We equip the cutting rooms of flat-glass processors. They want an automatic table line that loads jumbo sheets, cuts them and breaks them out; today that takes a crane and a crew.

1. Twelve lines a year. This is a middle-priced product: price counts, but so do repairs with parts that any dealer stocks.
2. Sheets measure 6100 x 3210 mm and are 3 to 19 mm thick. The heaviest weighs 930 kg.
3. Stock stands on edge in racks on both long sides, leaning back 4 to 6 degrees. The line takes single sheets from either side, up to 4.8 m along from the loading position. As a pack is used up, it follows the glass over 1.2 m of depth.
4. Glass runs at a height of 900 mm, to suit the neighbouring machines.
5. One sheet is cut while the one before it is broken out.
6. Straight and curved cuts, anywhere on the sheet, lie within 0.5 mm. Rapid moves reach 130 m/min or more in both directions.
7. Thick glass must break along and across without muscle. One person must be able to shift a full sheet by hand for breaking.
8. Broken panes are taken away on edge. The line stands them up at least 65 degrees from flat, within 40 s.
9. The hall gives 28 m of length, including all travel, and 4.2 m of clear height on a concrete floor.
10. Supply: 400 V three-phase, 30 kW, and air at 6 bar.
11. If power, air or a hose fails, raised glass stays where it is for at least five minutes. Any stop button stops the whole line. The site supplies light barriers.
12. The maker is a general machine builder with cutting, forming, welding, machining and finishing shops. Outside suppliers offer castings, forgings, extrusions, mouldings, gears, hydraulics, pneumatics and controls.

The designer's answer:

**What 930 kg of glass asks**

The heaviest sheet weighs 9.1 kN. Three cases govern: the sheet held flat at arm's length, the sheet hanging upright by suction, and the sheet standing on its edge after breaking. Spread over 19.6 m2 it presses with only 466 Pa, so a low-pressure air film can float it.

**Three stations in one row**

A single table for cutting and breaking would save almost 7 m, but the next sheet would wait until the last pane is gone. I therefore put a loader, a scoring table of 3700 x 6800 and a breakout table of 3490 x 6750 in a row, with 20 mm between the two decks.

For loading, an overhead crane is the alternative. A hanging sheet with its edge 0.4 m up reaches 3.6 m, which leaves 0.6 m for spreader, hoist and girder, and something must still lay it flat. A floor loader with arms on both sides serves both racks and lays the sheet down itself.

**Arms that fold between the rollers**

Each side has six arms at a pitch of 960. They fold between twelve conveyor shafts, whose wheels top out at 900. Left and right arms lie 160 apart and their cups are staggered, so both sets can lie folded together, with 33 mm between a cup and the next beam.

Eighteen cups of 190 pull 18 x 2.2 = 39.6 kN. An upright sheet then needs a friction coefficient of 9.1 / 39.6 = 0.23. Dry nitrile on clean glass should give about twice that; wet glass is a risk. Toes on the tie tubes must therefore swing under the sheet's lower edge once it is off the rack, and still clear the cross tracks.

Just before it settles on the wheels, the sheet's middle is 1.47 m from the pivot and asks 13.4 kN m. A gearbox of that torque at each pivot would be bulky, so two hydraulic cylinders of bore 80 push on cranks. At 160 bar and a lever of 142 they give 2 x 80 x 0.142 = 22.7 kN m, which leaves 9 for the arms' own weight, about 2.5. At the other end, 98 degrees, the sheet pulls outward with 4.4 kN m, and the rod sides hold 13.

The arms are S355 box tube, 63.5 x 101.6 x 5. A sixth of the sheet bends each with 2.1 kN m beside the torque tube, or 51 MPa of the 355 at which it yields. The torque tube, 152 x 12.7, twists by about 4 mm at the outermost cup; the cups' sprung stems take that up.

Parallel links of 160 carry the cup beams. Swung through 49 degrees, they move the cups from 42 above the wheels to 13 below, so the sheet settles on the conveyor without tilting.

**Rails, wheels and the moving pack**

The loader travels 5400 on floor rails, and its upper frame crosses the carriage by 1410 to follow the pack. I estimate the worst wheel load at 21 kN. Between bearings 144 apart it bends the 44.45 axle with 756 N m, or 88 MPa. Quenched and tempered 42CrMo4 bears about 140 in rotating bending under a clamped hub. Keyless locking assemblies hold the wheels, so no keyway notches the axle.

The rails are solid 63.5 square bar on chairs 1985 apart. Taken as a simple span, one would sag 12 mm under that wheel. They must be grouted after levelling.

**A deck that carries, floats and holds**

Scoring needs a flat, still sheet; transport needs a moving one. The scoring deck is 18 mm plywood under 3 mm felt, on steel joists that also carry air to 4 mm holes. Six belts lie 1.5 below the felt. Air cylinders lift rails under them until they carry the glass 5 above it. For scoring, belts and air go down and the felt grips.

Four acetal stops rise beside the floating sheet and push it into line. Its far edge then lies 5 mm inside the tool's reach, so there is little to spare on that side.

**Driving the bridge without skewing it**

Racks along the table would put the servo and cross shaft on the bridge, 47 kg more on an estimated 242. Toothed belts leave both on the frame.

The servo sits in the middle of the cross shaft. At the peak force of 3030 N each pulley takes 68 N m, and each half of the 31.75 shaft winds up by 0.8 mm at the belt, almost equally on both sides. Driven from one end, the far side would lag by 1.6 mm and the bridge would skew. At the rated 1010 N the wind-up is 0.26 mm, but the belts, at about 1 MN of force per unit of strain, stretch by over 1 mm when the bridge is farthest from the servo. Scoring moves must stay well below that force.

At 2.8 m/s the bridge alone holds 950 J. Two 500 J buffers leave almost nothing for the moving belts and the servo's rotor, so the controller must brake first, at the end switches. A power cut ends that braking too, so larger buffers are needed that stop bridge, belts and rotor unaided.

**A wheel that follows the glass**

The head runs on a rack behind the beam. An air cylinder of bore 25 presses the tool down with 295 N; less the lifting spring and plus the slide's weight, about 265 N reaches the glass. The controller sets the pressure. Pressing by air also absorbs the beam's sag, to which the head's estimated 37 kg add up to 0.35 mm. Without air the spring lifts the wheel, which clears a 19 mm sheet by 17. A servo steers it round curves.

**Breaking and standing up**

Beech bars rise 20 mm under the score: three across and one along. A cross bar has two cylinders of bore 100, together 9 kN, against an estimated 6.6 kN for the heaviest sheet. An air cushion lets one person bring each score over a bar.

The whole deck tilts 75 degrees on two pillow blocks. Level, sheet and deck (about 1650 kg) ask some 31 kN m; two cylinders of bore 80 on a lever of 335 give 53. They take 6.8 l, so a pump of 12.5 l/min needs 33 s.

Five acetal rests carry the glass edge. If only two of them bear, each bends with 32 MPa, about half of acetal's yield. Springs raise them, and the table may tilt only when all five report that they are up. Upright, the glass edge stands 0.3 m above the floor.

**Twelve sets a year**

Moulds, patterns and dies would serve only twelve lines, so the frames are welded from sawn tube and laser-cut plate. Members over 6 m are butt-welded from two lengths. Welding distorts, so the guide rails' seats are ground and tapped afterwards, and a shim fills the gap at each end of the bridge. The head's plates are 12.7 mm aluminium, to keep the moving mass down. Bearings, chains, guides, cylinders, motors and switchgear are catalogue parts.

**Leads, assembly and service**

Energy chains feed the bridge, the head and the loader's upper frame; a spring reel feeds the carriage. Frames are welded and painted first. The rails are laid and the scoring table levelled, then come its drives, deck, bridge and head. The breakout table and loader follow, and the console is wired last. Scoring-deck boards lift out with their felt, because the felt is open over the screws.

**Check against the brief**

- Volume: the processes suit it, but the shop's hours for a line a month have to be worked out. Price: not costed, which must be done before release. Repairs: catalogue parts, but the tilt cylinders' stroke of 286 is no stock size, so spares must go with the line.
- Sheet size and weight: met in the arms and both tilts; the grip on wet glass and the breaking force are to be tested.
- Racks: met along the line, with 5.4 m of travel, and in lean, as the arms reach 8 degrees past upright. The depth is missed: of the 1.41 m of crossing, only about 0.7 m on each side lies outside the carriage, where a floor rack can stand. The other 0.5 m takes a loader of longer reach: is it worth that price to the buyer, or will packs of 0.7 m do?
- Running height of 900: met.
- Cutting during breakout: met.
- Cuts within 0.5 mm: missed at the servo's rated force, as belt stretch adds to the shaft's wind-up. The acceleration that keeps both within 0.5 must be worked out and set for scoring; then the cuts are to be tested.
- Rapid moves: met, 168 m/min along and 150 across.
- Shifting by hand: to be tested. The belts leave the last half metre on to the breakout table to the operator.
- Standing up: met for panes wide enough to stand on two rests, 75 degrees in 33 s. The rests lie up to 1.29 m apart, and narrower panes can slip between them: missed. The rests must together lift one unbroken ledge, which costs a slot in the deck and shorter cross bars, and must leave no gap for 3 mm glass below it.
- Length: met, 25.3 m with the loader at its far end. Height: met, under 3.8 m with a sheet raised.
- Supply: air met, as the cylinders are sized at 6 bar; power to be tested. The motors' ratings add up to 30 kW of output and they draw more, so they must not all run at full load together. The controller must lock some out, once the draw at the busiest moment is worked out.
- Holding after a failure: load-holding and hose-burst valves lock the cylinders, and a 75 l reservoir in each tie tube keeps the vacuum. A hose that bursts between the tube and its cups would drain it, with only the pump to make that up. Each of the tube's six outlets needs a valve that such a rush of air shuts; the 15 cups left then need a friction of 9.1 / 33 = 0.28. That case and the five minutes are to be tested.
- Stopping: met; seven buttons share one loop.

A tight spot is where the raised arms' tie tubes pass over the carriage's cross tracks: an estimated 5 mm with the heaviest sheet. The sag behind it must be calculated before release, and the gap checked on the first line.

The toes, outlet valves, ledge and larger buffers are still missing from the model that follows. I can't release it without all four, nor the loader before the buyer's answer on the packs.

design.py (build123d, millimetres) builds the pieces and their assembly, and ends with product, the parts list, where each made piece names the folder of its shop programs. Part 1 of 8:

FILE: design.py
"""Jumbo flat-glass cutting line: tilting breakout table, CNC scoring table, two-sided loader on rails, and console.

x runs across the line toward the console, y along it toward the loader; y = 0 is the near end of the scoring table.
"""
import functools
import math
from collections import namedtuple
from contextlib import contextmanager

from build123d import *


def grid(a, b):
    """The corners of a rectangle a by b about the origin."""
    return [(i * a / 2, j * b / 2) for i in BOTH for j in BOTH]


def row(count, pitch, middle=0):
    return [middle + (k - (count - 1) / 2) * pitch for k in range(count)]


def polar(radius, degrees):
    return radius * math.cos(math.radians(degrees)), radius * math.sin(math.radians(degrees))


# ---- Stock and sizes that all three machines share
IN = 25.4
SKIN, SHEET, THIN, PLATE, THICK, HEAVY = 1.9, 3.04, 6.35, 9.53, 12.7, 15.88  # sheet and plate gauges
BEND_R, STOUT = 2.5, 7.94  # inner radius of bends; wall of the heavy tubes
EDGE_BREAK = 0.3  # on cut edges that a hand meets
SHEET_SIZE, SHEET_KG = (6100, 3210), 930  # jumbo glass, 19 thick
WORK_Z = 900  # top of the felt and of the conveyor wheels
FELT_T, BOARD_T = 3, 18
BOARD_Z = WORK_Z - FELT_T - BOARD_T
AIR_D, DUCT_D, JOIST_PORT_D = 4, 56, 24  # air cushion: deck holes, blower inlet, joist inlet
JOIST_W, JOIST_WALL, SPAR_WALL = 1.5 * IN, 2.5, 2  # the thinner wall takes the deck screws
SHAFT_D = 1.25 * IN  # bore of 206-20 insert bearings
AXLE_D, LOCK_D, LOCK_L, LOCK_HUB = 1.75 * IN, 75, 32, 105  # bore of 209-28 insert bearings; keyless locking assembly and the hub round it
SEAT_T = 9.2  # the rails' seats, ground from bar of 9.53
PITCH = {3: 0.5, 4: 0.7, 5: 0.8, 6: 1, 8: 1.25, 10: 1.5, 12: 1.75, 14: 2, 16: 2, 20: 2.5, 24: 3}  # ISO metric coarse
CLEAR = {3: 3.4, 4: 4.5, 5: 5.5, 6: 6.6, 8: 9, 10: 11, 12: 13.5, 14: 15.5, 16: 17.5, 20: 22}  # ISO 273 medium
WHITE, GREY, BLUE, DARK = "#eeeeec paint", "#c4c4c4 paint", "#0f7fd0 paint", "#45443f paint"
S235, S355, C45, CRMO, DC01, ALU = "mild steel S235", "structural steel S355", "steel C45", "alloy steel 42CrMo4", "steel DC01", "aluminium 6061-T6"
X, Y, Z = Vector(1, 0, 0), Vector(0, 1, 0), Vector(0, 0, 1)
BOTH = (-1, 1)
LOW = (Align.CENTER, Align.CENTER, Align.MIN)

# ---- Bought units that all three machines share
SCREW_HEAD = {3: (5.5, 2.5), 4: (7, 3), 5: (8.5, 4), 6: (10, 5), 8: (13, 6), 10: (16, 8), 12: (18, 10), 14: (21, 12), 16: (24, 14), 20: (30, 17)}  # ISO 4762: head, key
NUT = {5: (8, 4.7), 6: (10, 5.2), 8: (13, 6.8), 10: (16, 8.4), 16: (24, 14.8), 20: (30, 18), 24: (36, 21.5)}  # ISO 4032: across flats, height
BOLT_HEAD_H = {8: 5.3, 10: 6.4, 20: 12.5}  # ISO 4017
WASHER = {8: (8.4, 16, 1.6)}  # ISO 7089: bore, outside, thickness
THIN_NUT_H, CROSS_PIN_D, KEY_W = 8, 10, 0.25 * IN  # ISO 4035 M16, ISO 8752, ASME B17.1
DECK_SCREW, DECK_PILOT = (4.8, 32, 10.4), 4.1  # ISO 7050: thread, length, head; core hole to DIN 7975
Bearing = namedtuple("Bearing", "bore height length width bolts screw foot hub body rim lock ring")  # ring: the inner ring's two ends, to ISO 9628
UCP206 = Bearing(SHAFT_D, 42.9, 160, 48, 121, 14, 20, 82, 30, 42, 18.5, (-15.9, 22.2))
UCPA206 = Bearing(SHAFT_D, 42.9, 94, 50, 66, 14, 20, 82, 30, 42, 18.5, (-15.9, 22.2))
UCPA209 = Bearing(AXLE_D, 54.2, 120, 60, 90, 14, 25, 104, 36, 56.8, 22, (-19, 30.2))
UCP215 = Bearing(3 * IN, 82.6, 275, 74, 217, 20, 28, 160, 50, 93, 33, (-33.3, 44.5))
Guide = namedtuple("Guide", "rail_w rail_h waist screw head sink height gap width length steel holes deep")
GUIDE25 = Guide(23, 22, 17, 6, 11, 9, 40, 5.5, 48, 84, 58, 35, 8)
GUIDE15 = Guide(15, 15, 11, 4, 7.5, 5.3, 28, 4.3, 34, 61.4, 39.4, 26, 6)
Compact = namedtuple("Compact", "side length holes screw rod out")  # ISO 21287; length without the stroke
AIR100, AIR80, AIR25 = Compact(113.5, 67, 89, 10, 25, 13), Compact(95.5, 54, 72, 10, 20, 13), Compact(39.5, 39, 26, 5, 10, 9)
Ram = namedtuple("Ram", "bore rod tube closed stroke pin eye eye_w neck")
RAM_PIN_D, RAM_PIN_HEAD, RAM_EYE_W, LUG_GAP = 35, 43, 40, 42
RAM_PIN_GRIP = LUG_GAP + 2 * HEAVY + 0.7
Chain = namedtuple("Chain", "height width inside roller teeth r tip t rows", defaults=[(0,)])  # ISO 606, with its sprockets; rows: their places toward the hub
CHAIN08, CHAIN12 = Chain(11.8, 17, 7.75, 8.5, 19, 38.58, 41.2, 7.2), Chain(16.1, 22.7, 11.68, 12.07, 23, 69.95, 74.5, 11.1)
DUPLEX08 = CHAIN08._replace(t=7, rows=(0, 13.92))  # 08B-2
HUB_D, SHRINK_DISC, SPROCKET_HUB, SPROCKET_SCREW_Z = 60, (15, 25), 24, 14  # the last two from the row next to the hub
DUPLEX_PIN_Z = DUPLEX08.rows[-1] + SPROCKET_SCREW_Z
TAKE_UP = 26  # each gearmotor slides in slots to tension its chain
GEARBOX_HALF, GEARBOX_W, WORM_OFFSET, GEARBOX_HOLES, MOTOR_D, SPROCKET_OUT = 80, 120, 75, 81.3, 170, 35  # size 75: M8 on a circle of 115
TRACK_W, TRACK_H, TRACK_PITCH, TRACK_TAB, TRACK_TAB_T, TRACK_HOLES = 75, 45, 75, 40, 4, 44  # energy chain
BLOWER_FEET, BLOWER_OUTLET, BLOWER_AXIS, BLOWER_H = (260, 200), (150, 195), 215, 440
PACK_FEET, PACK_H, SHELF_L, SHELF_BACK, SHELF_FRONT = (360, 220), 240, 520, 280, 135
Buffer = namedtuple("Buffer", "d stroke back reach")  # fine thread; its ends, from the face that it is locked against
BUFFER33, BUFFER20, FINE_PITCH = Buffer(33, 25, 74, 38), Buffer(20, 20, 64, 36), 1.5
BUFFER_Z, STOP_BLOCK, STOP_BLOCK_H, OVERRUN = 23, 1.25 * IN, 1.75 * IN, 5  # end stops
SWITCH_L, SWITCH_GAP, PAD_SIZE, PAD_SCREWS, CASE_GRIP, TILT_SENSOR_H = 38, 2, (80, 42), row(2, 60), 12, 24  # sensors and their seats
SWITCH_D, SWITCH_PITCH = 12, 1  # IEC 60947-5-2 barrel, M12 x 1
PLUG_XS, PLUG_Z = row(3, 40, -235), 195
BUTTON_HOLE = 22.3  # IEC 60947 panel hole

# ---- Switchgear: width, height, depth
GEAR = {"Servo drive": (85, 200, 180), "Inverter": (108, 180, 150), "Industrial computer": (230, 160, 80), "Controller": (250, 100, 75), "Remote station": (150, 100, 75),
        "Power supply": (60, 125, 125), "Safety relay": (23, 100, 115), "Contactor": (45, 80, 90), "Breaker block": (162, 85, 70), "Valve island": (150, 80, 60)}
GEAR_EAR, GEAR_GAP, GEAR_T, GEAR_Z, LID_LIP, GLAND_HOLE = 7, 13, 4.76, 170, 24, 32.4
EARTH_AT, EARTH_LUG, STUD_FLANGE = (30, 15), (26.5, 0, 3.5), 1  # the earth screw, from the lower left corner of a mounting plate

# ---- Scoring table
DECK_HALF, DECK_L, EDGE_W, EDGE_H, EDGING_SINK = 1850, 6800, 22, 42, 4
FRAME_L, POST, POST_X, TRUSS_Z, TRUSS_TOP, TRUSS_H = 6730, 4 * IN, 1800, 137, 752, 6 * IN
TRUSS_SPAN = 2 * POST_X - POST
TRUSS_PITCH = (FRAME_L - POST) / 4
TRUSS_YS = row(5, TRUSS_PITCH, FRAME_L / 2)
BRACE_ANGLE, BRACE_XS = 45, (1480, 900)
BRACE_RISE = TRUSS_TOP - TRUSS_H - TRUSS_Z - POST
LEG_W, LEG_INSET, GUSSET, GUSSET_X = 8 * IN, 125, 50, 80
LEG_X = POST_X + (POST + LEG_W) / 2
LEG_YS = [LEG_INSET, *TRUSS_YS[1:-1], FRAME_L - LEG_INSET]
SIDE_W, SIDE_H, SIDE_WALL, SIDE_Z = 7 * IN, 8 * IN, THIN, 618
SIDE_FACE, SIDE_MID = LEG_X + LEG_W / 2, SIDE_Z + SIDE_H / 2
SIDE_L = (FRAME_L - THICK) / 2  # members over 6 m are butt-welded from two lengths
SIDE_YS = row(2, SIDE_L, THICK + SIDE_L)
GUIDE_OFFSET, X_SEAT_L, SIDE_SCREWS = 80, 3360, row(56, 60)
X_RAIL_L, X_RAIL_HOLES = 2 * X_SEAT_L, [y + hole for y in row(2, X_SEAT_L) for hole in SIDE_SCREWS]
BELT_PITCH, BELT_W, BELT_T, BELT_SLOT, BELT_LIFT = 536, 38, 3, 44, 10
BELT_XS = row(6, BELT_PITCH)
BEARER_H, BEARER_XS = 2.5 * IN, row(3, 2 * BELT_PITCH)
JOIST_Z = TRUSS_TOP + BEARER_H
TOP_RAIL_W = 2 * IN
JOIST_L = 2 * (DECK_HALF - EDGE_W - TOP_RAIL_W)
PANEL_L = (DECK_L - 2 * EDGE_W) / 4  # the deck's joints
PANEL_YS, PANEL_JOISTS = row(4, PANEL_L, DECK_L / 2), row(2, PANEL_L / 3)
BUTT_W, BUTT_SCREW, END_BEARER_L, END_BEARER_H, END_BRACKETS = 2.5 * IN, 16, 280, IN, row(2, 220)  # what carries the boards' ends
INNER_W, OUTER_W = BELT_PITCH - BELT_SLOT, DECK_HALF - EDGE_W - BELT_XS[-1] - BELT_SLOT / 2
INNER_XS, OUTER_X = row(5, BELT_PITCH), DECK_HALF - EDGE_W - OUTER_W / 2
STRIP_XS, PANEL_AIR, PANEL_SCREWS = [-OUTER_X, *INNER_XS, OUTER_X], row(2, 300), row(2, 260)
KEEPER_W, KEEPER_L, PULLEY_NOTCH = 48, 90, (28, 158)
LEAD_IN = (20, 5)  # length and drop of the ramps that the glass runs up
STOP_X, STOP_YS, STOP_D, STOP_H, STOP_PUSH, STOP_SCREWS = 1575, (1212, 3207, 4357, DECK_L - 1212), 2 * IN, 15, 125, 90  # they rise at the outer end of their slots, and push the floating sheet into line
STOP_BORE, STOP_GUIDE, STOP_GUIDE_L = 51.5, 2.5 * IN, 114
STOP_SEAT, PUSHER_X = BOARD_Z - 3 - STOP_GUIDE - SHEET, STOP_X - 137
PUSHER_H, PUSHER_Z, PUSHER_SCREWS, YOKE_T, YOKE_SCREWS, YOKE_SCREW_Z = 25, BOARD_Z - 10, row(2, 90), 10, row(2, 40), BOARD_Z - 45
RISER_H, DRUM_D, DRUM_INSET, DRUM_SCREW_Z = 1.5 * IN, 125, 91, 30
DRUM_Z, DRUM_Y = TRUSS_TOP + RISER_H + UCP206.height, DECK_L - DRUM_INSET
TAIL_Y, TAIL_SLOT, TAIL_W, FORK_GAP, FORK_H = 125, (DRUM_INSET, 165), 46, 78, 123  # each belt has a tail pulley of its own, drawn back by two screws
BELT_CHAIN_X, BELT_MOTOR_Y, BELT_MOTOR_Z = -740, 6331, 705
DRUM_BEARINGS = (-1412, BELT_CHAIN_X + 37, -340, 340, 1412)  # the second takes the chain's pull
LIFTER_X, LIFT_TUBE, LIFT_RAIL_T = 968, 1.5 * IN, 0.5 * IN
LIFT_TUBE_Z, LIFT_YS = JOIST_Z + AIR80.out, [EDGE_W + (bay + 0.5) * PANEL_L / 3 for bay in (1, 3, 5, 6, 8, 10)]
BLOWER_Y = 2500
PULLEY_R, PULLEY_PITCH_R, X_BELT_W, X_BELT_T, PULLEY_PIN_Z = 43.6, 44.56, 32, SKIN, 29  # AT10, 28 teeth
X_BELT_X, IDLER_Y, CROSS_SHAFT_Y = SIDE_FACE + 20, 70, FRAME_L + HEAVY + UCP206.height
TENSION_SPAN, IDLER_PIN_L, IDLER_SLEEVE = 66, 96, 30
TENSION_XS = row(2, TENSION_SPAN, -5)
BRIDGE_TRAVEL, STRIKER_Y, STRIKER_Z, SENSOR_Z, DOG_L = (230, 6580), 25, SIDE_MID + 10, SIDE_MID - 24, 360  # between the belt's two runs
CROSS_BEARING_X, END_BEARING_X = BELT_PITCH, SIDE_FACE - 36
X_REDUCER, X_REDUCER_W, X_REDUCER_HOLES = 108, 140, 84
TRAY_X, TRAY_W, TRAY_H, TRAY_Z, TRAY_L = 2195, 136, 78, 272, 2200
TRAY_YS, TRAY_WINDOW = row(3, TRAY_L, 3400), -160
X_CHAIN_FIXED, X_CHAIN_LOOP = 3500, 4290

# ---- Bridge; y is measured from the middle of its beam
BRIDGE_Y, GIRDER, GIRDER_WALL, GIRDER_Z = 1770, 5 * IN, THIN, 965
GIRDER_MID, GIRDER_TOP = GIRDER_Z + GIRDER / 2, GIRDER_Z + GIRDER
END_X = SIDE_FACE + SEAT_T + GUIDE25.height  # inner face of the end plates
DOG_W = END_X + THICK - SIDE_FACE - SWITCH_L - SWITCH_GAP
FLANGE_X, FLANGE_W = END_X - SKIN - THICK, 184  # a shim lies between flange and end plate
FLANGE_HOLES, RUNNER_SPAN, INLET_D = (156, 70), 160, 60
END_RUNNERS = [(-RUNNER_SPAN / 2, GUIDE_OFFSET), (RUNNER_SPAN / 2, GUIDE_OFFSET), (0, -GUIDE_OFFSET)]
COVER = [(95, 680, 240), (130, 750, 275), (130, 1015, 275), (90, 1120, 210)]  # half width, z, depth from the end plate
COVER_SCREW_ZS, COVER_SCREW_YS, COVER_NOTCH = (770, 835, 1000), row(2, 130), (900, 95)
JAW_L, JAW_W, JAW_SCREW_X, JAW_SCREWS = 88, 160, 58, row(3, 55)
JAW_GROOVES, GROOVE_L, GROOVE_W, GROOVE_DEPTH = row(15, 10), X_BELT_W + 2, 7.938, 2.7  # for the teeth of AT10
JAW_Z = SIDE_MID + PULLEY_R
X_CHAIN_Z = 623
Y_RAIL_ZS, Y_RAIL_L, Y_RAIL_HOLES, Y_SEAT = row(2, 96, GIRDER_MID), 3960, row(66, 60), GIRDER / 2 + SEAT_T  # on the far face
RACK_W, RACK_PITCH_H, PINION_R, HEAD_RACK_Z = 20, 18, 24, GIRDER_MID - 21  # module 2
RACK_L, RACK_HOLES = 3400, SIDE_SCREWS[::2]
GUTTER_Y, GUTTER_Z, GUTTER_L, GUTTER_SCREWS, GUTTER_SCREW_Z = -220, 950, 2010, row(3, 900), 1012
GUTTER_SLOT = 7.5  # length of the slots for its two outer screws
OUTLET_X, OUTLET_Z, OUTLET_D = -170, 1000, 42
Y_CHAIN_Y, Y_CHAIN_FIXED, Y_CHAIN_LOOP = -178, -20, 1840

# ---- Head; x is measured from its middle
HEAD_X, TOOL_REACH = 685, (-1665, 1650)
TOOL_X, TOOL_Y, TOOL_Z, TOOL_STROKE, TRAIL = 175, 190, 936, 38, 2
SADDLE_HALF, HEAD_RUNNERS, HOLDER_SCREWS = 225, (-62, 180), row(2, 300)
SADDLE_Z = GIRDER_TOP + 40
SADDLE_TOP = SADDLE_Z + THICK
FACE_Y, FACE_Z, FACE_TOP, FACE_SCREWS = Y_SEAT + GUIDE15.height, 958, 1260, (-212, -80, 0, 80, 200)
PINION_X, PINION_Z, Y_REDUCER_HOLES = -150, HEAD_RACK_Z + RACK_PITCH_H / 2 + PINION_R, 70
RACK_X = sum(TOOL_REACH) / 2 - TOOL_X + PINION_X
HOLDER_W, HOLDER_H, HOLDER_WALL, Y_CHAIN_END = 3 * IN, 3.5 * IN, THIN, 190
HOOD_HALF, HOOD_Z, HOOD_KNEE, HOOD_FLAT, HOOD_R, HOOD_ARC, HOOD_SCREWS, HOOD_SCREW_Z = 240, 1087, 1293, 20, 440, (38, -17), (-135, 135), 1218
Z_RAIL_X, Z_RAIL_MID, Z_RAIL_L, Z_RAIL_HOLES, Z_RUNNERS = 125, 1115, 230, (-100, 80), (1075, 1145)
SLIDE_Y, SLIDE_Z, SLIDE_TOP = FACE_Y + THICK + GUIDE15.height, 1000, 1250
QUILL_W, QUILL_H, QUILL_LIP, QUILL_THROAT, QUILL_SCREWS, LID_SCREWS = 60, 56, 6, 22, (44, 28), 42
QUILL_BACK = TOOL_Y - SLIDE_Y - THICK
SPINDLE_D, BALL_D, BALL_W, BALL_RIM = 12, 28, 8, 17.1  # 6001 bearings
NOSE_D, NOSE_Z, SPINDLE_TOP, OIL_BORE, SHANK_D, SHANK_L, SHANK_FLAT = 16, 965, 1098, 4.2, 8, 18, 3
STEER_X, STEER_BELT_Z, STEER_PLATE_Z, STEER_HOLES, STEER_RS, STEER_SCREWS = 86, 1076, 1100, 49.5, (13, 26), (-17, 15)  # HTD 3M, 28 and 56 teeth
CROWN_SCREWS, POT_AT, VALVE_AT, VALVE_SCREWS = (80, 200), (165, 280), (208, 350), row(2, 60, 20)
FINDER_X, HEAD_SWITCH_X = -15, 20
HEAD_BUFFER_Y, HEAD_BUFFER_ZS, HEAD_OVERRUN = FACE_Y + THICK / 2, (972, 1042), 2  # left and right; they meet the face plate's edges
SPRING_ZS, SPRING_OUT, SPRING_D, SPRING_WIRE, SPRING_POST_D = (SLIDE_Z + QUILL_H / 2, 1240), 14, 16, 1.6, 6
SPRING_COILS, SPRING_FREE, SPRING_HOOK = 50, 110, (SPRING_POST_D + SPRING_WIRE) / 2  # 0.45 N a mm
PCB_AT, PCB_SIZE, PCB_T, PCB_HOLES, STANDOFF_H = (0, 35), (90, 60), 1.6, (80, 50), 12

# ---- Breakout table; y is measured from its middle
BREAK_Y, BREAK_HALF, BREAK_L, RIM_W = -3395, 1745, 6750, 45
APRON_X, APRON_Y, APRON_W, APRON_H = BREAK_HALF - 20, BREAK_L / 2 - 20, 2 * IN, 6 * IN
STRINGER, SPAR_H, SPAR_INSET, SPAR_GAP = 3 * IN, 4 * IN, 122, 25
SPAR_Z, SPAR_END = BOARD_Z - SPAR_H, APRON_X - APRON_W - SHEET
APRON_Z = SPAR_Z - STRINGER
RIB, RIB_YS, KEEL_H, KEEL_ANGLE = 4 * IN, row(3, 2160), 6 * IN, 48
RIB_Z, KEEL_Z = APRON_Z - RIB, APRON_Z - RIB - KEEL_H
KEEL_L = 2 * APRON_X - KEEL_H * math.tan(math.radians(KEEL_ANGLE))
BAR_X, BAR_YS, BAR_W, BAR_SLOT, BAR_LIFT, BAR_GAP = -65, (-2025, 150, 2025), 32, 36, 20, 60
BAR_END = APRON_X - APRON_W - 6
AIR_STRINGER_X, OUTER_STRINGER_X = 150, 1085  # from the long bar
CARRIER, LONG_CARRIER, SLEEVE_L, CARRIER_Z = 1.5 * IN, 1.25 * IN, 60, SPAR_Z - PLATE + AIR100.out
BAR_LIFTERS = row(2, 2 * (OUTER_STRINGER_X - STRINGER / 2 - 60), BAR_X)
FIELD_END, FULL_ROW = BREAK_L / 2 - RIM_W, BREAK_L / 2 - RIM_W - BAR_YS[2] - BAR_SLOT / 2
ROW_JOINT = FULL_ROW - BAR_YS[1] + BAR_SLOT / 2  # the deck's joints
ROW_EDGES = sorted([*row(2, 2 * FIELD_END), *row(2, 2 * ROW_JOINT) * 2, *[y for bar in BAR_YS for y in row(2, BAR_SLOT, bar)]])
DECK_ROWS, ROW_KINDS = list(zip(ROW_EDGES[::2], ROW_EDGES[1::2])), (1, 2, 1, 4, 2, 1)  # the last two are laid turned over
ROW_YS = [sum(ends) / 2 for ends in DECK_ROWS]
SPAR_YS = [y for near, far in DECK_ROWS for y in (near + SPAR_INSET, (near + far) / 2, far - SPAR_INSET)]
LONG_LIFTERS, FAN_YS, HANGER_X = SPAR_YS[1::5], {1: ROW_YS[1], -1: ROW_YS[4]}, 360
FAN_Z = APRON_Z - 30 - BLOWER_H
SHEET_SENSORS = [(-260, y) for y in row(2, 3700)]
REST_X, REST_YS, REST_D = 1585, (-2100, -1212, 75, 1212, 2100), 1.375 * IN  # they rise, and carry the glass while the table is tilted
REST_LIFT, REST_BORE, REST_BLOCK_H, REST_BLOCK_L = 25, 35.5, 3 * IN, 146
REST_SEAT = BOARD_Z - REST_BLOCK_H - SHEET
HINGE_X, HINGE_Z, TABLE_TILT, STAND, STAND_Y, SOLE_Z, TOE = 1230, 540, 75, 8 * IN, 2412, 55, 102
HINGE_Y, STUB_D, STAND_Z, STAND_TOP, CHOCK_W = STAND_Y - 80, 3.5 * IN, SOLE_Z + THICK, HINGE_Z - UCP215.height - IN, 20
HEEL_X, SLOPE_ANGLE, SLOPE_H, HEEL_H = -452, 6.5, 9 * IN, 218
SLOPE_RUN = HINGE_X - HEEL_X - STAND
SPINE_X, SPINE_Z, TIE_X, TIE_Z = 1067, 277, 420, 165
ANCHOR, LIFT_POINT, BUSH_D, TABLE_RAM_Y = (-430, 140), (670, 650), 2.5 * IN, (STAND_Y + RIB_YS[2]) / 2
BUSH_L = STAND_Y + RIB / 2 - TABLE_RAM_Y - RAM_EYE_W / 2 - 0.4
ANCHOR_GRIP = BUSH_L + RAM_EYE_W + 0.8
TABLE_RAM = Ram(80, 45, 95, 1204, 700, RAM_PIN_D, 80, RAM_EYE_W, 60)  # 8 of its stroke are left when the table lies level
LEVEL_X, LEVEL_Z, LEVEL_POST = -50, KEEL_Z - HEAVY, 2 * IN  # the level table lies on two screws
LEVEL_FOOT = SOLE_Z + (LEVEL_X - HEEL_X - STAND / 2) * math.tan(math.radians(SLOPE_ANGLE)) + SLOPE_H / math.cos(math.radians(SLOPE_ANGLE))
LEVEL_TOP = LEVEL_Z - 33
STATION_YS, STATION_H, TABLE_SENSOR_X = row(2, 4800), 48, 450  # stop buttons on the left apron
BOX_SIZE, BOX_X, BOX_GLANDS, BOX_STOPS = (410, 175, 545), 722, row(8, 48), (0,)
BOX_GEAR = [("Breaker block", -95, 440), ("Remote station", 95, 435), *[("Contactor", x, 270) for x in row(3, 60, -100)], ("Safety relay", 1, 270), ("Valve island", 95, 270)]

# ---- Loader: rails and carriage; x is measured from the middle between the rails
RAIL_MID, RAIL_SPAN, RAIL_W, RAIL_TOP, RAIL_L, RAIL_Y, LOADER_TRAVEL = 410, 2830, 2.5 * IN, 100, 5990, 11890, 5400
CHAIR_YS, CHAIR_STUDS, STUD_L = row(7, 1985, RAIL_Y), row(2, 110), 90
CROSS_TRACK, TREAD, FLANGE_PLAY = 1.5 * IN, 44, 2
GAUGE = RAIL_SPAN - RAIL_W + TREAD - 2 * FLANGE_PLAY  # between the middles of the wheels
AXLE_YS, BOGIE_L, BOGIE_W, BOGIE_H = (7235, 12275), 3550, 7 * IN, 6 * IN
WHEEL_R, AXLE_BOX, PACKER_H, BOGIE_RIBS = 70, 72, 1.25 * IN, row(2, 236)
AXLE_Z, WHEEL_TURN = RAIL_TOP + WHEEL_R, math.degrees(1 / WHEEL_R)
REEL_X, REEL_D, REEL_REACH, REEL_SCREWS = -200, 270, 155, row(2, 170)
RANGER_X, RANGER_Z, RANGER_SCREWS = -700, 190, row(2, 46)  # it looks at the scoring table's last truss
RAIL_DOG_TOP, CLAMP_H, CLAMP_HOLES = RAIL_TOP + 5, 34, ((-12, 14), (4, 7), (16, 6))
BOGIE_TOP = AXLE_Z + UCPA209.height + PACKER_H + THIN
AXLE_BOXES = [x + dx for x in row(2, GAUGE) for dx in row(2, 2 * AXLE_BOX)]
CHAIN_BOX = -AXLE_BOX  # a fifth bearing of the drive axle takes the chain's pull
REACH_X, HORN_H, TRAVEL_MOTOR_Y = 1075, 120, 12056
LOADER_RACK, LOADER_RACK_Y, LOADER_RACK_X, LOADER_RACK_HOLES = (1600, 24, CROSS_TRACK), 70, 950, row(4, 500)
LOADER_RACK_THREAD = 22  # depth of the blind M8 holes in its back
LOOP_X, LOOP_Y, LOOP_FIXED, LOOP_TRAY = 1040, 12490, 490, (390, 12540)

# ---- Loader: upper frame; x is measured from its middle
UPPER_X, APPROACH = -220, (-300, 1110)
CROSS_AXLE_X, CROSS_AXLE_Z, CROSS_BOXES, APPROACH_MOTOR_Y = 950, BOGIE_TOP + CROSS_TRACK + WHEEL_R, (-72, 135), 9500
APPROACH_STRIKER = (-400, -76)  # its middle, y from a cross track; it runs between two buffers on each bogie
PINION_W, AXLE_END, AXLE_MEMBER_H = 24, 35, 1.5 * IN
STUB_AXLE_L = CROSS_BOXES[1] - CROSS_BOXES[0] + 2 * AXLE_END
UPPER_Z, UPPER_W, UPPER_H, UPPER_YS, UPPER_PITCH = CROSS_AXLE_Z + 44, 4 * IN, 6 * IN, (7000, 12540), 1150
UPPER_TOP, UPPER_XS, UPPER_SIDE, END_TUBE_W = UPPER_Z + UPPER_H, row(3, UPPER_PITCH), UPPER_PITCH + UPPER_W / 2, 2 * IN
ARM_PITCH = 960
MEMBER_YS = row(5, ARM_PITCH, 9770)
ROLLER_D, ROLLER_XS, ROLLER_SCREW_Z, UPRIGHT_W = 130, row(6, 550), 26, 110
ROLLER_Z, ROLLER_YS = WORK_Z - ROLLER_D / 2, [first + k * ARM_PITCH for k in range(6) for first in (7090, 7645)]
DEFLECTOR_D, DEFLECTOR_PIN_L, LUG_W, LUG_FACE, DEFLECTOR_Z, DEFLECTOR_OFFSET, RETURN_Z = 2.5 * IN, 50, 2 * IN, 37, 700, 93, 634
CONVEYOR_MOTOR_Y, CONVEYOR_MOTOR_L = 12790, 320
CONVEYOR_MOTOR_Z = WORK_Z - 16 - CONVEYOR_MOTOR_L  # the glass passes over its cowl
DEFLECTOR_R = (DEFLECTOR_D + CHAIN08.height) / 2 + 0.1  # of the chain's middle
SNUB_Y, SNUB_Z, CHAIN_GUIDE = UPPER_YS[1] + END_TUBE_W + RETURN_Z - UPPER_TOP, RETURN_Z - 2 * DEFLECTOR_R, (28, 5000, 23)  # they carry the chain's return
JACK_Y, JACK_Z, JACK_OUT = -115, -52, 18
DEFLECTOR_YS, CONVEYOR_CHAIN_X = [y + (-1) ** k * DEFLECTOR_OFFSET for k, y in enumerate(ROLLER_YS)], 70
PACK_Y, VACUUM_Y, LOOP_END, LOOP_POST_H = 8330, 10250, 920, 5 * IN
CABINET_SIZE, CABINET_AT, CABINET_STOPS, CABINET_GLANDS = (970, 300, 580), (1055, 13150, 290), (-400, 330), row(8, 60, 150)
OUTRIGGER_L = CABINET_AT[1] - CABINET_SIZE[1] - UPPER_YS[1] - END_TUBE_W
CABINET_GEAR = [*[("Inverter", x, 300) for x in row(3, 130, 250)], ("Breaker block", -100, 440), ("Remote station", -100, 280), ("Power supply", -260, 300),
                *[("Contactor", x, 440) for x in row(3, 60, -300)], ("Safety relay", -350, 300)]

# ---- Loader: arms; s runs along an arm from its pivot, h from the pivot toward the cups
PIVOT_X, PIVOT_Z, ARM_TILT, TUBE_D, TUBE_L = 1505, 660, 98, 6 * IN, 4900
Side = namedtuple("Side", "name sign y tilt swing")
SIDES = (Side("left", -1, 9655, 94.5, 0), Side("right", 1, 9815, 0, 49))
ARM_W, ARM_H, ARM_WALL, ARM_LEVEL, ARM_SPAN, ARM_FOOT, ARM_TIP = 2.5 * IN, 4 * IN, 5, 20, (25, 895), 90, 40
CUP_BEAM_H, CUP_BEAM_SPAN, TIE_S, CUP_SS, CUP_D, CUP_H = 3.5 * IN, (-190, 2285), -245, (190, 1135, 2130), 190, 58
LINK_L, LINK_W, LINK_SS, LINK_SWING, LINK_PIN_D, LINK_PIN_L = 160, 64, (140, 810), 49, 20, 80
LINK_Y, THRUST_T, LINK_BUSH_D = (LINK_PIN_L - THICK) / 2, 1.5, 25  # inner faces of a pair of links, the washers on them, and the bushes between
REAMED_ZONE, TAPPED_ZONE = 0.04, 0.07  # position tolerance of the eyes in links and bell cranks, so that two cheeks take their pins without fitting
BELL_CRANK, BELL_ARMS, SMALL_RAM_AT = (90, -150), (1, 4), (480, -73)
SMALL_RAM = Ram(40, 25, 50, 285, 140, LINK_PIN_D, 44, 62, 28)
CRANK_R, CRANK_ANGLE, TILT_RAM_AT, TILT_RAM_YS = 190, 42, (1000, 30), MEMBER_YS[::4]
TILT_RAM = Ram(80, 40, 95, 864, 286, RAM_PIN_D, 80, RAM_EYE_W, 60)
JOURNAL_W, JOURNAL_L, JOURNAL_BACK, JOURNAL_EAR, JOURNAL_BOLTS = 2 * IN, 250, 98, 22, row(2, 216)
JOURNAL_D, JOURNAL_BORE, JOURNAL_PLAY, JOURNAL_CAP_D = 165, 170, 0.3, 194
OVER_TUBE, JOURNAL_SLEEVE_L, JOURNAL_COLLAR = TUBE_D + 0.3, 80, (180, 14)
JOURNAL_YS = row(3, 2 * ARM_PITCH + 87, MEMBER_YS[2])
HOSE_LEVEL, VACUUM_INLET_Y, PORT_ANGLE, SENSOR_ARM, SENSOR_S = 51, -900, 55, 2, 480
TIE_PADS, FEELER_S, FEELER_LEVEL, PROBE_Y, PROBE_OUT = (115, 185), 420, -23, 7930, 140

# ---- Console; x is measured from its middle, y from its door
CONSOLE_AT, CONSOLE_W, CONSOLE_D, CONSOLE_H, PLINTH, PLINTH_INSET = (3362, 355), 735, 605, 1495, 2 * IN, 4
DESK_Z, DESK_D, KEY_FACET, ROOF_Y, ROOF_LIP, FASCIA_H = 1110, 245, 75, 440, 40, 50
FACET_TOP = (DESK_D + KEY_FACET, DESK_Z + KEY_FACET)
SCREEN_FACET = math.dist((ROOF_Y, CONSOLE_H), FACET_TOP)
SCREEN, SCREEN_CUT, SCREEN_SCREWS, SCREEN_X, USB_X, BUTTON_XS = (560, 300), (516, 256), (540, 200), 0, 325, row(7, 89)
DOOR_T, DOOR_ZS, LOCK_X, LOCK_ZS, DOOR_HINGE_ZS = 20, (PLINTH + 3, DESK_Z - FASCIA_H - 3), -334, (140, 978), (220, 900)
MAIN_SWITCH_AT, MAIN_SWITCH_SCREWS = (533, 991), row(2, 48)
CONSOLE_GLANDS, MAINS_GLAND, MAINS_D = [*[(x, 110) for x in (*row(5, 55, -190), 50, *row(5, 45, 235))], (325, 170)], (100, 215), 28  # the mains lead is H07RN-F 5G16
CONSOLE_GEAR = [*[("Servo drive", x, 420) for x in row(3, 110, -190)], ("Inverter", 50, 420), ("Valve island", 230, 400), ("Industrial computer", -210, 920), ("Breaker block", 200, 900),
                ("Controller", -200, 690), ("Power supply", 0, 690), ("Safety relay", 80, 690), *[("Contactor", x, 690) for x in row(4, 60, 220)]]
CONSOLE_VENTS = ((120, 215), (150, 1300))  # length and level of the slots in its back; the lower ones leave room for the mains gland
CONSOLE_GEAR_ZS, DESK_GLAND = (270, 1040), (215, 212)
RAMP_AT, RAMP_TURN, RAMP_SIZE, CHANNEL, CHANNEL_XS = (2920, 1900), 27, (600, 1000, 48), (84, 32), row(5, 96)  # the cable bridge behind the console
TANK_AT, TANK_D, TANK_H, SIGHT_ZS = (2560, 1022), 130, 195, (60, 140)


# ======================================================================================================================
# The list of pieces, and the features that pieces share
# ======================================================================================================================
PIECES, MAKERS = {}, {}


def listed(make, entry, name=None):
    make = functools.cache(make)
    make.name = name or make.__name__.removeprefix("make_").replace("_", " ").capitalize()
    PIECES[make.name], MAKERS[make.name] = entry, make
    return make


def made(material, finish, **more):
    return lambda make: listed(make, {"folder": make.__name__.removeprefix("make_"), "material": material, "finish": finish, **more})


def bought(what, material, finish, grams, **more):
    return lambda make: listed(make, {"bought": what, "material": material, "finish": finish, "grams": grams, **more})


def thread(d, start, end, male=False, pitch=None):
    return {"male": male, "d": d, "pitch": pitch or PITCH[d], "from": list(start), "to": list(end)}


def at(x=0, y=0, z=0, up=Z, ahead=None):
    """A place whose z axis points along up and whose x axis points along ahead."""
    return Location(Plane((x, y, z), ahead or (Y if abs(up.X) > 0.9 else X), up))


# kind: "drill", "ream", "tap" (right through), "pilot", "counterbore", "blind tap" or "notch" (milled); sink: diameter of a countersink; pitch: of a fine thread
Drilling = namedtuple("Drilling", "at along d depth kind sink pitch", defaults=("drill", 0, 0))


def drill(part, holes):
    """Drilled, reamed, tapped and countersunk holes."""
    if not holes:
        return part
    cuts = []
    for h in holes:
        mouth = Plane(h.at, z_dir=h.along)
        cuts.append(Solid.make_cylinder(h.d / 2, h.depth, mouth))
        if h.kind == "blind tap":
            core, deep = round(h.d - PITCH[h.d], 1) / 2, h.depth + 3 * PITCH[h.d]
            cuts += [Solid.make_cylinder(core, deep, mouth), Solid.make_cone(core, 0, 0.6 * core, mouth.offset(deep))]
        if h.kind in ("pilot", "counterbore"):
            cuts.append(Solid.make_cone(h.d / 2, 0, 0.3 * h.d, mouth.offset(h.depth)))
        if h.sink:
            cuts.append(Solid.make_cone(h.sink / 2, 0, h.sink / 2, mouth))
    with BuildPart() as drilled:
        add(part)
        add(cuts, mode=Mode.SUBTRACT)
    return drilled.part


def noted(part, holes=(), **stock):
    """The finished piece, with the stock and the holes that its programs start from."""
    part = drill(part, holes)
    part.stock = dict(stock, holes=[h._replace(at=tuple(h.at), along=tuple(h.along)) for h in holes])
    return part


def outline(corners, less=()):
    """A sketch through corners (x, y) or (x, y, radius), less round holes (x, y, d), windows (x, y, w, h) and slots (x, y, w, h, "slot")."""
    area = sum(a[0] * b[1] - a[1] * b[0] for a, b in zip(corners, [*corners[1:], corners[0]]))
    with BuildSketch() as flat:
        Polygon(*[c[:2] for c in corners][::1 if area > 0 else -1], align=None)
        for x, y, radius in (c for c in corners if len(c) == 3 and c[2]):
            fillet(flat.vertices().sort_by_distance((x, y, 0))[0], radius)
        for x, y, *size in less:
            with Locations((x, y)):
                if len(size) == 1:
                    Circle(size[0] / 2, mode=Mode.SUBTRACT)
                elif size[-1] == "slot":
                    SlotOverall(*size[:2], mode=Mode.SUBTRACT)
                else:
                    Rectangle(*size, mode=Mode.SUBTRACT)
    return flat.sketch


def oblong(w, h, radius=0, less=(), x=0, y=0):
    return outline([(x + i * w / 2, y + j * h / 2, radius) for i, j in ((-1, -1), (1, -1), (1, 1), (-1, 1))], less)


def slotted(sketch, slots):
    """A sketch less slots along x: (x, y, distance between the centres, width)."""
    with BuildSketch() as flat:
        add(sketch)
        for x, y, length, width in slots:
            with Locations((x, y)):
                SlotCenterToCenter(length, width, mode=Mode.SUBTRACT)
    return flat.sketch


def disc(d):
    with BuildSketch() as flat:
        Circle(d / 2)
    return flat.sketch


def wrapped(wheels, out=0):
    """The area inside a band laid anticlockwise round wheels (x, y, radius); a negative radius lies outside the loop."""
    runs = []
    for (x0, y0, r0), (x1, y1, r1) in zip(wheels, [*wheels[1:], wheels[0]]):
        runs.append(math.degrees(math.atan2(y1 - y0, x1 - x0) - math.acos((r0 - r1) / math.hypot(x1 - x0, y1 - y0))))
    arcs = []
    for k, (x, y, r) in enumerate(wheels):
        sweep = (runs[k] - runs[k - 1]) % 360 - 360 * (r < 0)
        arcs.append([Vector(x, y) + Vector(polar(r + out, runs[k - 1] + share * sweep)) for share in (0, 0.5, 1)])
    with BuildSketch() as flat:
        with BuildLine():
            for arc, following in zip(arcs, [*arcs[1:], arcs[0]]):
                ThreePointArc(*arc)
                Line(arc[2], following[0])
        make_face()
    return flat.sketch


def sawn(section, axis, length, centre=(0, 0, 0), ends=((0, 0), (0, 0)), holes=()):
    """A length of stock about its middle; ends: (mitre, bevel) of the two cuts."""
    across = Plane(centre, *{"X": (Y, X), "Y": (Z, Y), "Z": (X, Z)}[axis])
    kind, wall = section["type"], section.get("wall", 0)
    with BuildPart() as stock:
        with BuildSketch(across):
            if kind in ("round", "tube"):
                Circle(section["d"] / 2)
                if wall:
                    Circle(section["d"] / 2 - wall, mode=Mode.SUBTRACT)
            elif kind == "box":
                RectangleRounded(section["w"], section["h"], section["r"])
                RectangleRounded(section["w"] - 2 * wall, section["h"] - 2 * wall, section["r"] - wall, mode=Mode.SUBTRACT)
            elif kind == "polygon":
                Polygon(*section["outline"], align=None)
            elif kind == "channel":
                Rectangle(section["w"], section["h"], align=(Align.CENTER, Align.MIN))
                with Locations((0, wall)):
                    Rectangle(section["w"] - 2 * wall, section["h"], align=(Align.CENTER, Align.MIN), mode=Mode.SUBTRACT)
            else:
                Rectangle(section["w"], section["h"])
        slanted = any(map(any, ends))
        extrude(amount=length / 2 + 300 * slanted, both=True)
        for way, angles in zip(BOTH, ends if slanted else ()):
            mitre, bevel = (math.tan(math.radians(a)) for a in angles)
            normal = across.z_dir - across.x_dir * mitre - across.y_dir * bevel
            split(bisect_by=Plane(across.origin + across.z_dir * way * length / 2, z_dir=normal * -way))
    return noted(stock.part, holes, process="saw", section=section, axis=axis, length=length, centre=tuple(centre), ends=ends)


def beam(axis, sx, sy, sz, wall=0, holes=(), ends=((0, 0), (0, 0))):
    """Box tube, or solid bar without a wall, that runs along axis. The origin is the middle of its underside."""
    length, w, h = {"X": (sx, sy, sz), "Y": (sy, sz, sx), "Z": (sz, sx, sy)}[axis]
    section = {"type": "box", "w": w, "h": h, "wall": wall, "r": 1.5 * wall} if wall else {"type": "rect", "w": w, "h": h}
    return sawn(section, axis, length, (0, 0, sz / 2), ends, holes)


def rod(axis, d, length, wall=0, holes=()):
    """Round bar or tube about its middle."""
    return sawn({"type": "tube", "d": d, "wall": wall} if wall else {"type": "round", "d": d}, axis, length, holes=holes)


def ramped_strip(length, w, h, holes=()):
    """A strip along x on z = 0, from y = 0 to w, whose far edge is bevelled as a lead-in."""
    return sawn({"type": "polygon", "outline": [(0, 0), (w, 0), (w, h - LEAD_IN[1]), (w - LEAD_IN[0], h), (0, h)]}, "X", length, holes=holes)


def plate(sketch, t, plain=(), tapped=(), reamed=(), holes=()):
    """Cut plate on z = 0; plain, tapped and reamed holes are (x, y, d) and go right through."""
    with BuildPart() as blank:
        extrude(sketch, amount=t, dir=Z)
    through = [Drilling((x, y, t), -Z, d, t, kind) for kind, some in (("drill", plain), ("tap", tapped), ("ream", reamed)) for x, y, d in some]
    return noted(blank.part, [*through, *holes], process="sheet", thickness=t, flat=sketch, bends=[], place=((0, 0, 0), (1, 0, 0), (0, 0, 1)))


def folded(corners, spans, t=SKIN, less=None):
    """Sheet bent about lines along x. Its outer face runs through corners (y, z), turning left at each.

    spans: (x0, x1) for the whole, or one for each corner. less: {leg: holes and windows (x, distance from the leg's first corner, ...)}.
    """
    spans = [spans] * len(corners) if isinstance(spans, tuple) else spans
    points = [Vector(0, *c) for c in corners]
    ways = [(b - a).normalized() for a, b in zip(points, points[1:])]
    turns = [0, *(a.get_angle(b) for a, b in zip(ways, ways[1:])), 0]
    setbacks = [(BEND_R + t) * math.tan(math.radians(turn / 2)) for turn in turns]
    legs = []
    for k, way in enumerate(ways):
        start, end = setbacks[k], (points[k + 1] - points[k]).length - setbacks[k + 1]
        rim = [(spans[k][0], start), (spans[k][1], start), (spans[k + 1][1], end), (spans[k + 1][0], end)]
        legs.append((outline(rim, (less or {}).get(k, ())), start, end))
    with BuildPart() as sheet:
        for k, (leg, start, end) in enumerate(legs):
            face = Plane(points[k], X, X.cross(ways[k]))
            extrude(face * leg, amount=t, dir=face.z_dir)
            if turns[k + 1]:
                (x0, x1), edge = spans[k + 1], points[k] + ways[k] * end
                with BuildSketch(Plane(edge + X * x0, X, -ways[k])):
                    Rectangle(x1 - x0, t, align=Align.MIN)
                revolve(axis=Axis(edge + face.z_dir * (BEND_R + t), X), revolution_arc=turns[k + 1])
    return noted(sheet.part, process="sheet", thickness=t, legs=legs, bends=list(zip(turns, spans))[1:-1],
                 place=(tuple(points[0]), (1, 0, 0), tuple(X.cross(ways[0]))))


def deburred(sheet):
    """A sheet too large for the tumbler, with the edges of its rim and vents broken on both faces. They are brushed by hand before painting."""
    t = sheet.stock["thickness"]
    cut = [face for face in sheet.faces() if any(math.isclose(edge.length, t, abs_tol=0.001) for edge in face.edges())]
    cut_edges = {edge for face in cut for edge in face.edges()}
    vent = lambda wire: all(edge.geom_type == GeomType.LINE for edge in wire.edges())
    rims = [wire for face in sheet.faces() if face not in cut for wire in (face.outer_wire(), *filter(vent, face.inner_wires()))]
    with BuildPart() as broken:
        add(sheet.solid().chamfer(EDGE_BREAK, None, [edge for wire in rims for edge in wire.edges() if edge in cut_edges]))
    part = broken.part
    part.stock = sheet.stock
    return part


def deburred_facets(sheet):
    """The same for a folded sheet whose facets taper: the break runs out just short of each corner."""
    facets, bends = sheet.faces().sort_by(SortBy.AREA)[-2 * len(sheet.stock["legs"]):], sheet.faces().filter_by(GeomType.CYLINDER).edges()
    section, cuts = outline([polar(EDGE_BREAK, 90 * k) for k in range(4)]).face(), []
    for facet in facets:
        for edge in facet.edges() - bends:
            start, way = edge @ 0, edge % 0
            cuts.append(Solid.extrude(Plane(start + way * SKIN, facet.normal_at(), way) * section, way * (edge.length - 2 * SKIN)))
    with BuildPart() as broken:
        add(sheet)
        add(cuts, mode=Mode.SUBTRACT)
    part = broken.part
    part.stock = sheet.stock
    return part


def turned(half, holes=()):
    """Revolved about z from its half section (radius, z)."""
    section = outline(half)
    with BuildPart() as part:
        revolve(Plane.XZ * section, Axis.Z)
    return noted(part.part, holes, process="turn", half=half)


def block(sx, sy, z0, z1, x=0, y=0, radius=0):
    sketch = oblong(sx, sy, radius, x=x, y=y)
    with BuildPart() as part:
        extrude(Plane.XY.offset(z0) * sketch, amount=z1 - z0, dir=Z)
    return part.part


def drum(d, start, end, centre=(0, 0, 0), along=Z):
    """A cylinder from start to end along a line through centre."""
    return Solid.make_cylinder(d / 2, end - start, Plane(Vector(centre) + along * start, z_dir=along))


def unit(bodies, less=()):
    """The outside of a bought unit: its bodies joined, less its bores and pockets."""
    with BuildPart() as part:
        for body in bodies:
            add(body)
        if less:
            add(list(less), mode=Mode.SUBTRACT)
    return part.part


# ======================================================================================================================
# Standard parts and bought units that all three machines share
# ======================================================================================================================
def hexagon(flats, z0, z1):
    with BuildPart() as part:
        with BuildSketch(Plane.XY.offset(z0)):
            RegularPolygon(flats / 2, 6, major_radius=False)
        extrude(amount=z1 - z0)
    return part.part


@functools.cache
def make_screw(d, length):
    head, key = SCREW_HEAD[d]
    return unit([drum(head, 0, d), drum(d, -length, 0)], [hexagon(key, 0.45 * d, d)])


@functools.cache
def make_bolt(d, length):
    return unit([hexagon(NUT[d][0], 0, BOLT_HEAD_H[d]), drum(d, -length, 0)])


@bought("countersunk self-tapping screw ISO 7050 4.8 x 32, black", "steel", "blackened steel", 3.5, threads=[thread(DECK_SCREW[0], (0, 0, -3), (0, 0, -DECK_SCREW[1]), True, -1.6)])
def make_deck_screw():
    d, length, head = DECK_SCREW
    half = [(0, 0), (0, -length), (0.1 * d, -length), (d / 2, 0.8 * d - length), (d / 2, (d - head) / 2), (head / 2, 0)]
    return unit([turned(half)], [block(0.8 * d, 0.2 * d, -2, 0), block(0.2 * d, 0.8 * d, -2, 0)])


@functools.cache
def make_tapping_screw(d, length):
    half = [(0, -length), (0.1 * d, -length), (d / 2, 0.8 * d - length), (d / 2, 0), (0.95 * d, 0), (0.95 * d, 0.48 * d), (0.62 * d, 0.83 * d), (0, 0.83 * d)]
    return unit([turned(half)], [block(d, 0.2 * d, 0.4 * d, d), block(0.2 * d, d, 0.4 * d, d)])


@functools.cache
def make_set_screw(d, length):
    return unit([drum(d, -length, 0)], [hexagon(d / 2, -d / 2, 0)])

@functools.cache
def make_washer(d):
    bore, outside, t = WASHER[d]
    return unit([drum(outside, 0, t)], [drum(bore, 0, t)])


@bought("hexagon flange bolt DIN 6921 M14 x 35, class 10.9", "steel", "zinc steel", 72, threads=[thread(14, (0, 0, -35), (0, 0, 0), True)])
def make_flange_bolt():
    return unit([drum(14, -35, 0), drum(30.5, 0, 2.1), hexagon(18, 2.1, 12.8)])


@bought("slotted spring pin ISO 8752 10 x 60, heavy duty, 70.16 kN", "spring steel", "blackened steel", 22)
def make_spring_pin():
    r = CROSS_PIN_D / 2
    sleeve = turned([(r - 2, 0), (r - 1, 0), (r, -2.2), (r, 2.2 - HUB_D), (r - 1, -HUB_D), (r - 2, -HUB_D)])
    return unit([sleeve], [block(1.2, CROSS_PIN_D, -HUB_D, 0, y=-r)])


def pin_holes(along, across, places):
    """Through a shaft, for its spring pins."""
    return [Drilling(along * place + across * SHAFT_D / 2, -across, CROSS_PIN_D, SHAFT_D) for place in places]


def pin_hole(z):
    return drum(CROSS_PIN_D, -HUB_D, HUB_D, (0, 0, z), X)


def key(shaft, width, z0, z1, play=0):
    """The part of a square key that stands out of its shaft, opposite the set screw; with play, its keyway."""
    return block(width + 2 * play, width, z0, z1, -shaft / 2 + 0.4)


def buffer(b):
    """With its lock ring."""
    nose = b.reach - b.stroke - 5
    return unit([drum(b.d, -b.back, nose), drum(b.d + 7, 0, 6), drum(0.3 * b.d, nose, b.reach - 5), drum(0.8 * b.d, b.reach - 5, b.reach)])


def buffer_thread(b):
    return [thread(b.d, (0, 0, -b.back), (0, 0, 0), True, FINE_PITCH)]


@bought("viscoelastic safety buffer M33 x 1.5 with lock ring, stroke 25, 500 J", "steel", "blackened steel", 520, threads=buffer_thread(BUFFER33))
def make_buffer():
    """A pair takes the bridge's 950 J or the loader's 650 J, or stops the loader's upper frame."""
    return buffer(BUFFER33)


def stop_block(b=BUFFER33, w=STOP_BLOCK_H, h=STOP_BLOCK_H, z=BUFFER_Z):
    return beam("Z", STOP_BLOCK, w, h, holes=[Drilling((STOP_BLOCK / 2, 0, z), -X, b.d, STOP_BLOCK, "tap", pitch=FINE_PITCH)])


@functools.cache
def make_nut(d):
    flats, height = NUT[d]
    return unit([hexagon(flats, 0, height)], [drum(d, 0, height)])


def bearing_housing(b, tapped=False):
    """The shaft runs along z through the origin; the foot lies toward -y."""
    foot = block(b.length, b.foot, -b.width / 2, b.width / 2, y=b.foot / 2 - b.height)
    body = [drum(b.hub, -b.body / 2, b.body / 2), block(b.hub - 2, b.height, -b.body / 2, b.body / 2, y=-b.height / 2)]
    bolts = [drum(b.screw + 2 * (not tapped), 0, b.foot, (s * b.bolts / 2, -b.height, 0), Y) for s in BOTH]
    return unit([foot, *body], [*bolts, drum(b.rim + 0.1, -b.width, b.width)])


def bearing_ring(b):
    return unit([drum(b.rim, *b.ring)], [drum(b.bore, -b.width, b.width), drum(6, 0, b.rim, (0, 0, b.lock), Y)])


def ring_thread(b):
    return [thread(6, (0, b.rim / 2, b.lock), (0, b.bore / 2, b.lock))]


def base_threads(b):
    return [thread(b.screw, (x, -b.height, 0), (x, b.foot - b.height, 0)) for x in row(2, b.bolts)]


BEARING_206 = "pillow block with insert UC206-20 and set screw, shaft 31.75, in housing P206 or tapped-base PA206"


@bought(BEARING_206, "cast iron", "#5f8782 paint", 1100)
def make_pillow_block():
    return bearing_housing(UCP206)


@bought(BEARING_206, "bearing steel 100Cr6", "bright steel", 160, threads=ring_thread(UCP206))
def make_pillow_block_ring():
    return bearing_ring(UCP206)


@bought(BEARING_206, "cast iron", "#5f8782 paint", 1000, threads=base_threads(UCPA206))
def make_bearing_unit():
    return bearing_housing(UCPA206, tapped=True)


def rail_section(g, play=0):
    half = [(g.rail_w / 2 + play, 0), (g.rail_w / 2 + play, 0.3 * g.rail_h), (g.waist / 2 + play, 0.42 * g.rail_h), (g.waist / 2 + play, 0.58 * g.rail_h),
            (g.rail_w / 2 + play, 0.7 * g.rail_h), (g.rail_w / 2 + play, g.rail_h + play)]
    return outline(half + [(-y, z) for y, z in half[::-1]])


def guide_rail(g, length, holes):
    """Along x on z = 0."""
    section = rail_section(g)
    with BuildPart() as rail:
        extrude(Plane.YZ * section, amount=length / 2, both=True)
        with Locations(*[(x, 0, g.rail_h) for x in holes]):
            CounterBoreHole(CLEAR[g.screw] / 2, g.head / 2, g.sink, g.rail_h)
    return rail.part


def guide_block(g):
    section = rail_section(g, 0.05)
    with BuildPart() as carriage:
        with Locations((0, 0, g.gap)):
            Box(g.steel, g.width, g.height - g.gap, align=LOW)
            Box(g.length, g.width - 2, g.height - g.gap - 2, align=LOW)  # end caps with their wipers
        extrude(Plane.YZ * section, amount=g.length, both=True, mode=Mode.SUBTRACT)
        with Locations(*[(x, y, g.height) for x, y in grid(g.holes, g.holes)]):
            Hole(g.screw / 2, g.deep)
    return carriage.part


def block_threads(g):
    return [thread(g.screw, (x, y, g.height), (x, y, g.height - g.deep)) for x, y in grid(g.holes, g.holes)]


def air_body(c, stroke):
    """Front face on z = 0, the rod comes out toward +z, the ports face -y."""
    length = c.length + stroke
    ports = [drum(10, 0, c.side / 2 + 8, (0, 0, z), -Y) for z in (-9, 9 - length)]
    grooves = [block(5, 5, 14 - length, -14, s * c.side / 2) for s in BOTH]
    holes = [drum(c.screw, -2.4 * c.screw, 0, (x, y, 0)) for x, y in grid(c.holes, c.holes)]
    return unit([block(c.side, c.side, -length, 0, radius=c.side / 10), *ports], [*holes, *grooves, drum(c.rod + 0.1, 12 - length, 0)])


def air_threads(c):
    return [thread(c.screw, (x, y, 0), (x, y, -2.4 * c.screw)) for x, y in grid(c.holes, c.holes)]


def stud_rod(stroke, out=AIR25.out):
    return unit([drum(AIR25.rod, 12 - AIR25.length - stroke, out), drum(6, out, out + 12)])


def stud_thread(out=AIR25.out):
    return [thread(6, (0, 0, out), (0, 0, out + 12), True)]


def lifting_rod(c, stroke):
    return unit([drum(c.rod, 12 - c.length - stroke, c.out)], [drum(12, c.out - 22, c.out)])


def lifting_thread(c):
    return [thread(12, (0, 0, c.out), (0, 0, c.out - 22))]


def lifter_screws(c):
    """The two sizes take opposite diagonals of one plate."""
    return [(s * c.holes / 2, s * c.holes / (2 if c == AIR80 else -2)) for s in BOTH]


@made(S235, WHITE)
def make_cylinder_plate():
    return plate(oblong(180, 120, 6), PLATE, [(0, 0, AIR100.rod + 10), *[(x, y, CLEAR[c.screw]) for c in (AIR80, AIR100) for x, y in lifter_screws(c)]])


def ram_eye(r, x, way):
    neck = drum(min(r.rod, r.eye_w) - 2, 0, r.neck + 1, (x, 0, 0), X * way)
    return unit([drum(r.eye, -r.eye_w / 2, r.eye_w / 2, (x, 0, 0), Y), neck], [drum(r.pin + 0.1, -r.eye_w, r.eye_w, (x, 0, 0), Y)])


def ram_front(r):
    return r.neck + r.stroke + 1.8 * r.bore


def ram_barrel(r):
    """The rear pin lies along y at the origin, the rod points to +x, the ports face +z."""
    ports = [drum(0.35 * r.bore, r.bore / 2 + 1, r.tube / 2 + 10, (x, 0, 0)) for x in (r.neck + r.bore / 2, ram_front(r) - r.bore / 2)]
    bore = drum(r.bore, r.neck + 0.3 * r.bore, r.neck + r.bore + r.stroke, along=X)
    return unit([drum(r.tube, r.neck, ram_front(r), along=X), ram_eye(r, 0, 1), *ports], [bore, drum(r.rod + 0.1, r.neck + r.bore, ram_front(r), along=X)])


def ram_rod(r):
    """Drawn closed."""
    piston = drum(r.bore - 0.1, r.neck + 0.3 * r.bore, r.neck + r.bore, along=X)
    return unit([piston, drum(r.rod, r.neck + r.bore, r.closed - r.neck, along=X), ram_eye(r, r.closed, -1)])


def headed_pin(head_d, head_h, grip):
    r = RAM_PIN_D / 2 - 0.05
    head = [(0, -head_h), (head_d / 2 - 1, -head_h), (head_d / 2, 1 - head_h), (head_d / 2, 0)]
    return turned([*head, (r, 0), (r, grip - 1), (r - 1, grip), (0, grip)], [Drilling((0, 0, grip), -Z, 10, 30, "blind tap")])


@made(CRMO, "bright steel")
def make_ram_pin():
    return headed_pin(RAM_PIN_HEAD, 6, RAM_PIN_GRIP)


@made(S235, "zinc steel")
def make_pin_washer():
    return plate(disc(RAM_PIN_HEAD), SHEET, [(0, 0, CLEAR[10])])


def sprocket(c, *less, hub=(HUB_D, SPROCKET_HUB), bore=SHAFT_D):
    root, angle = c.r - c.roller / 2, 360 / c.teeth
    teeth = outline([polar(r, (k + share) * angle) for k in range(c.teeth) for r, share in ((root, -0.33), (c.tip, -0.1), (c.tip, 0.1), (root, 0.33))])
    with BuildPart() as wheel:
        for z in c.rows:
            extrude(Plane.XY.offset(z) * teeth, amount=c.t / 2, both=True)
        Cylinder(hub[0] / 2, c.rows[-1] + hub[1], align=LOW)
        Hole(bore / 2)
    return unit([wheel.part], less)


def keyed_sprocket(c, *less):
    return sprocket(c, drum(8, 0, HUB_D / 2, (0, 0, c.rows[-1] + SPROCKET_SCREW_Z), X), key(SHAFT_D, KEY_W, -c.t, c.rows[-1] + SPROCKET_HUB, 0.2), *less)


SPROCKET_THREAD = [thread(8, (HUB_D / 2, 0, SPROCKET_SCREW_Z), (SHAFT_D / 2, 0, SPROCKET_SCREW_Z))]


@bought("sprocket 08B-1, 19 teeth, bore 31.75 with keyway", C45, "steel", 520, threads=SPROCKET_THREAD)
def make_sprocket():
    return keyed_sprocket(CHAIN08)


@bought("duplex sprocket 08B-2, 19 teeth, bore 31.75 with keyway, cross-drilled 10", C45, "steel", 800, threads=[thread(8, (HUB_D / 2, 0, DUPLEX_PIN_Z), (SHAFT_D / 2, 0, DUPLEX_PIN_Z))])
def make_pinned_sprocket():
    """Pinned to the drum shaft; the same piece is keyed to the belts' gearmotor."""
    return keyed_sprocket(DUPLEX08, Rot(0, 0, 90) * pin_hole(DUPLEX_PIN_Z))


def band(wheels, inside, outside, width):
    """An endless belt round wheels in the xy plane."""
    outer, inner = wrapped(wheels, outside), wrapped(wheels, inside)
    with BuildPart() as belt:
        extrude(outer, amount=width / 2, both=True)
        extrude(inner, amount=width / 2, both=True, mode=Mode.SUBTRACT)
    return belt.part


def roller_chain(c, wheels):
    """The room that the links sweep, with the groove that the teeth run in"""
    links, groove = band(wheels, -c.height / 2, c.height / 2, c.width + c.rows[-1]), band(wheels, -c.height, c.tip - c.r + 0.1, c.inside)
    return unit([Pos(0, 0, c.rows[-1] / 2) * links], [Pos(0, 0, z) * groove for z in c.rows])
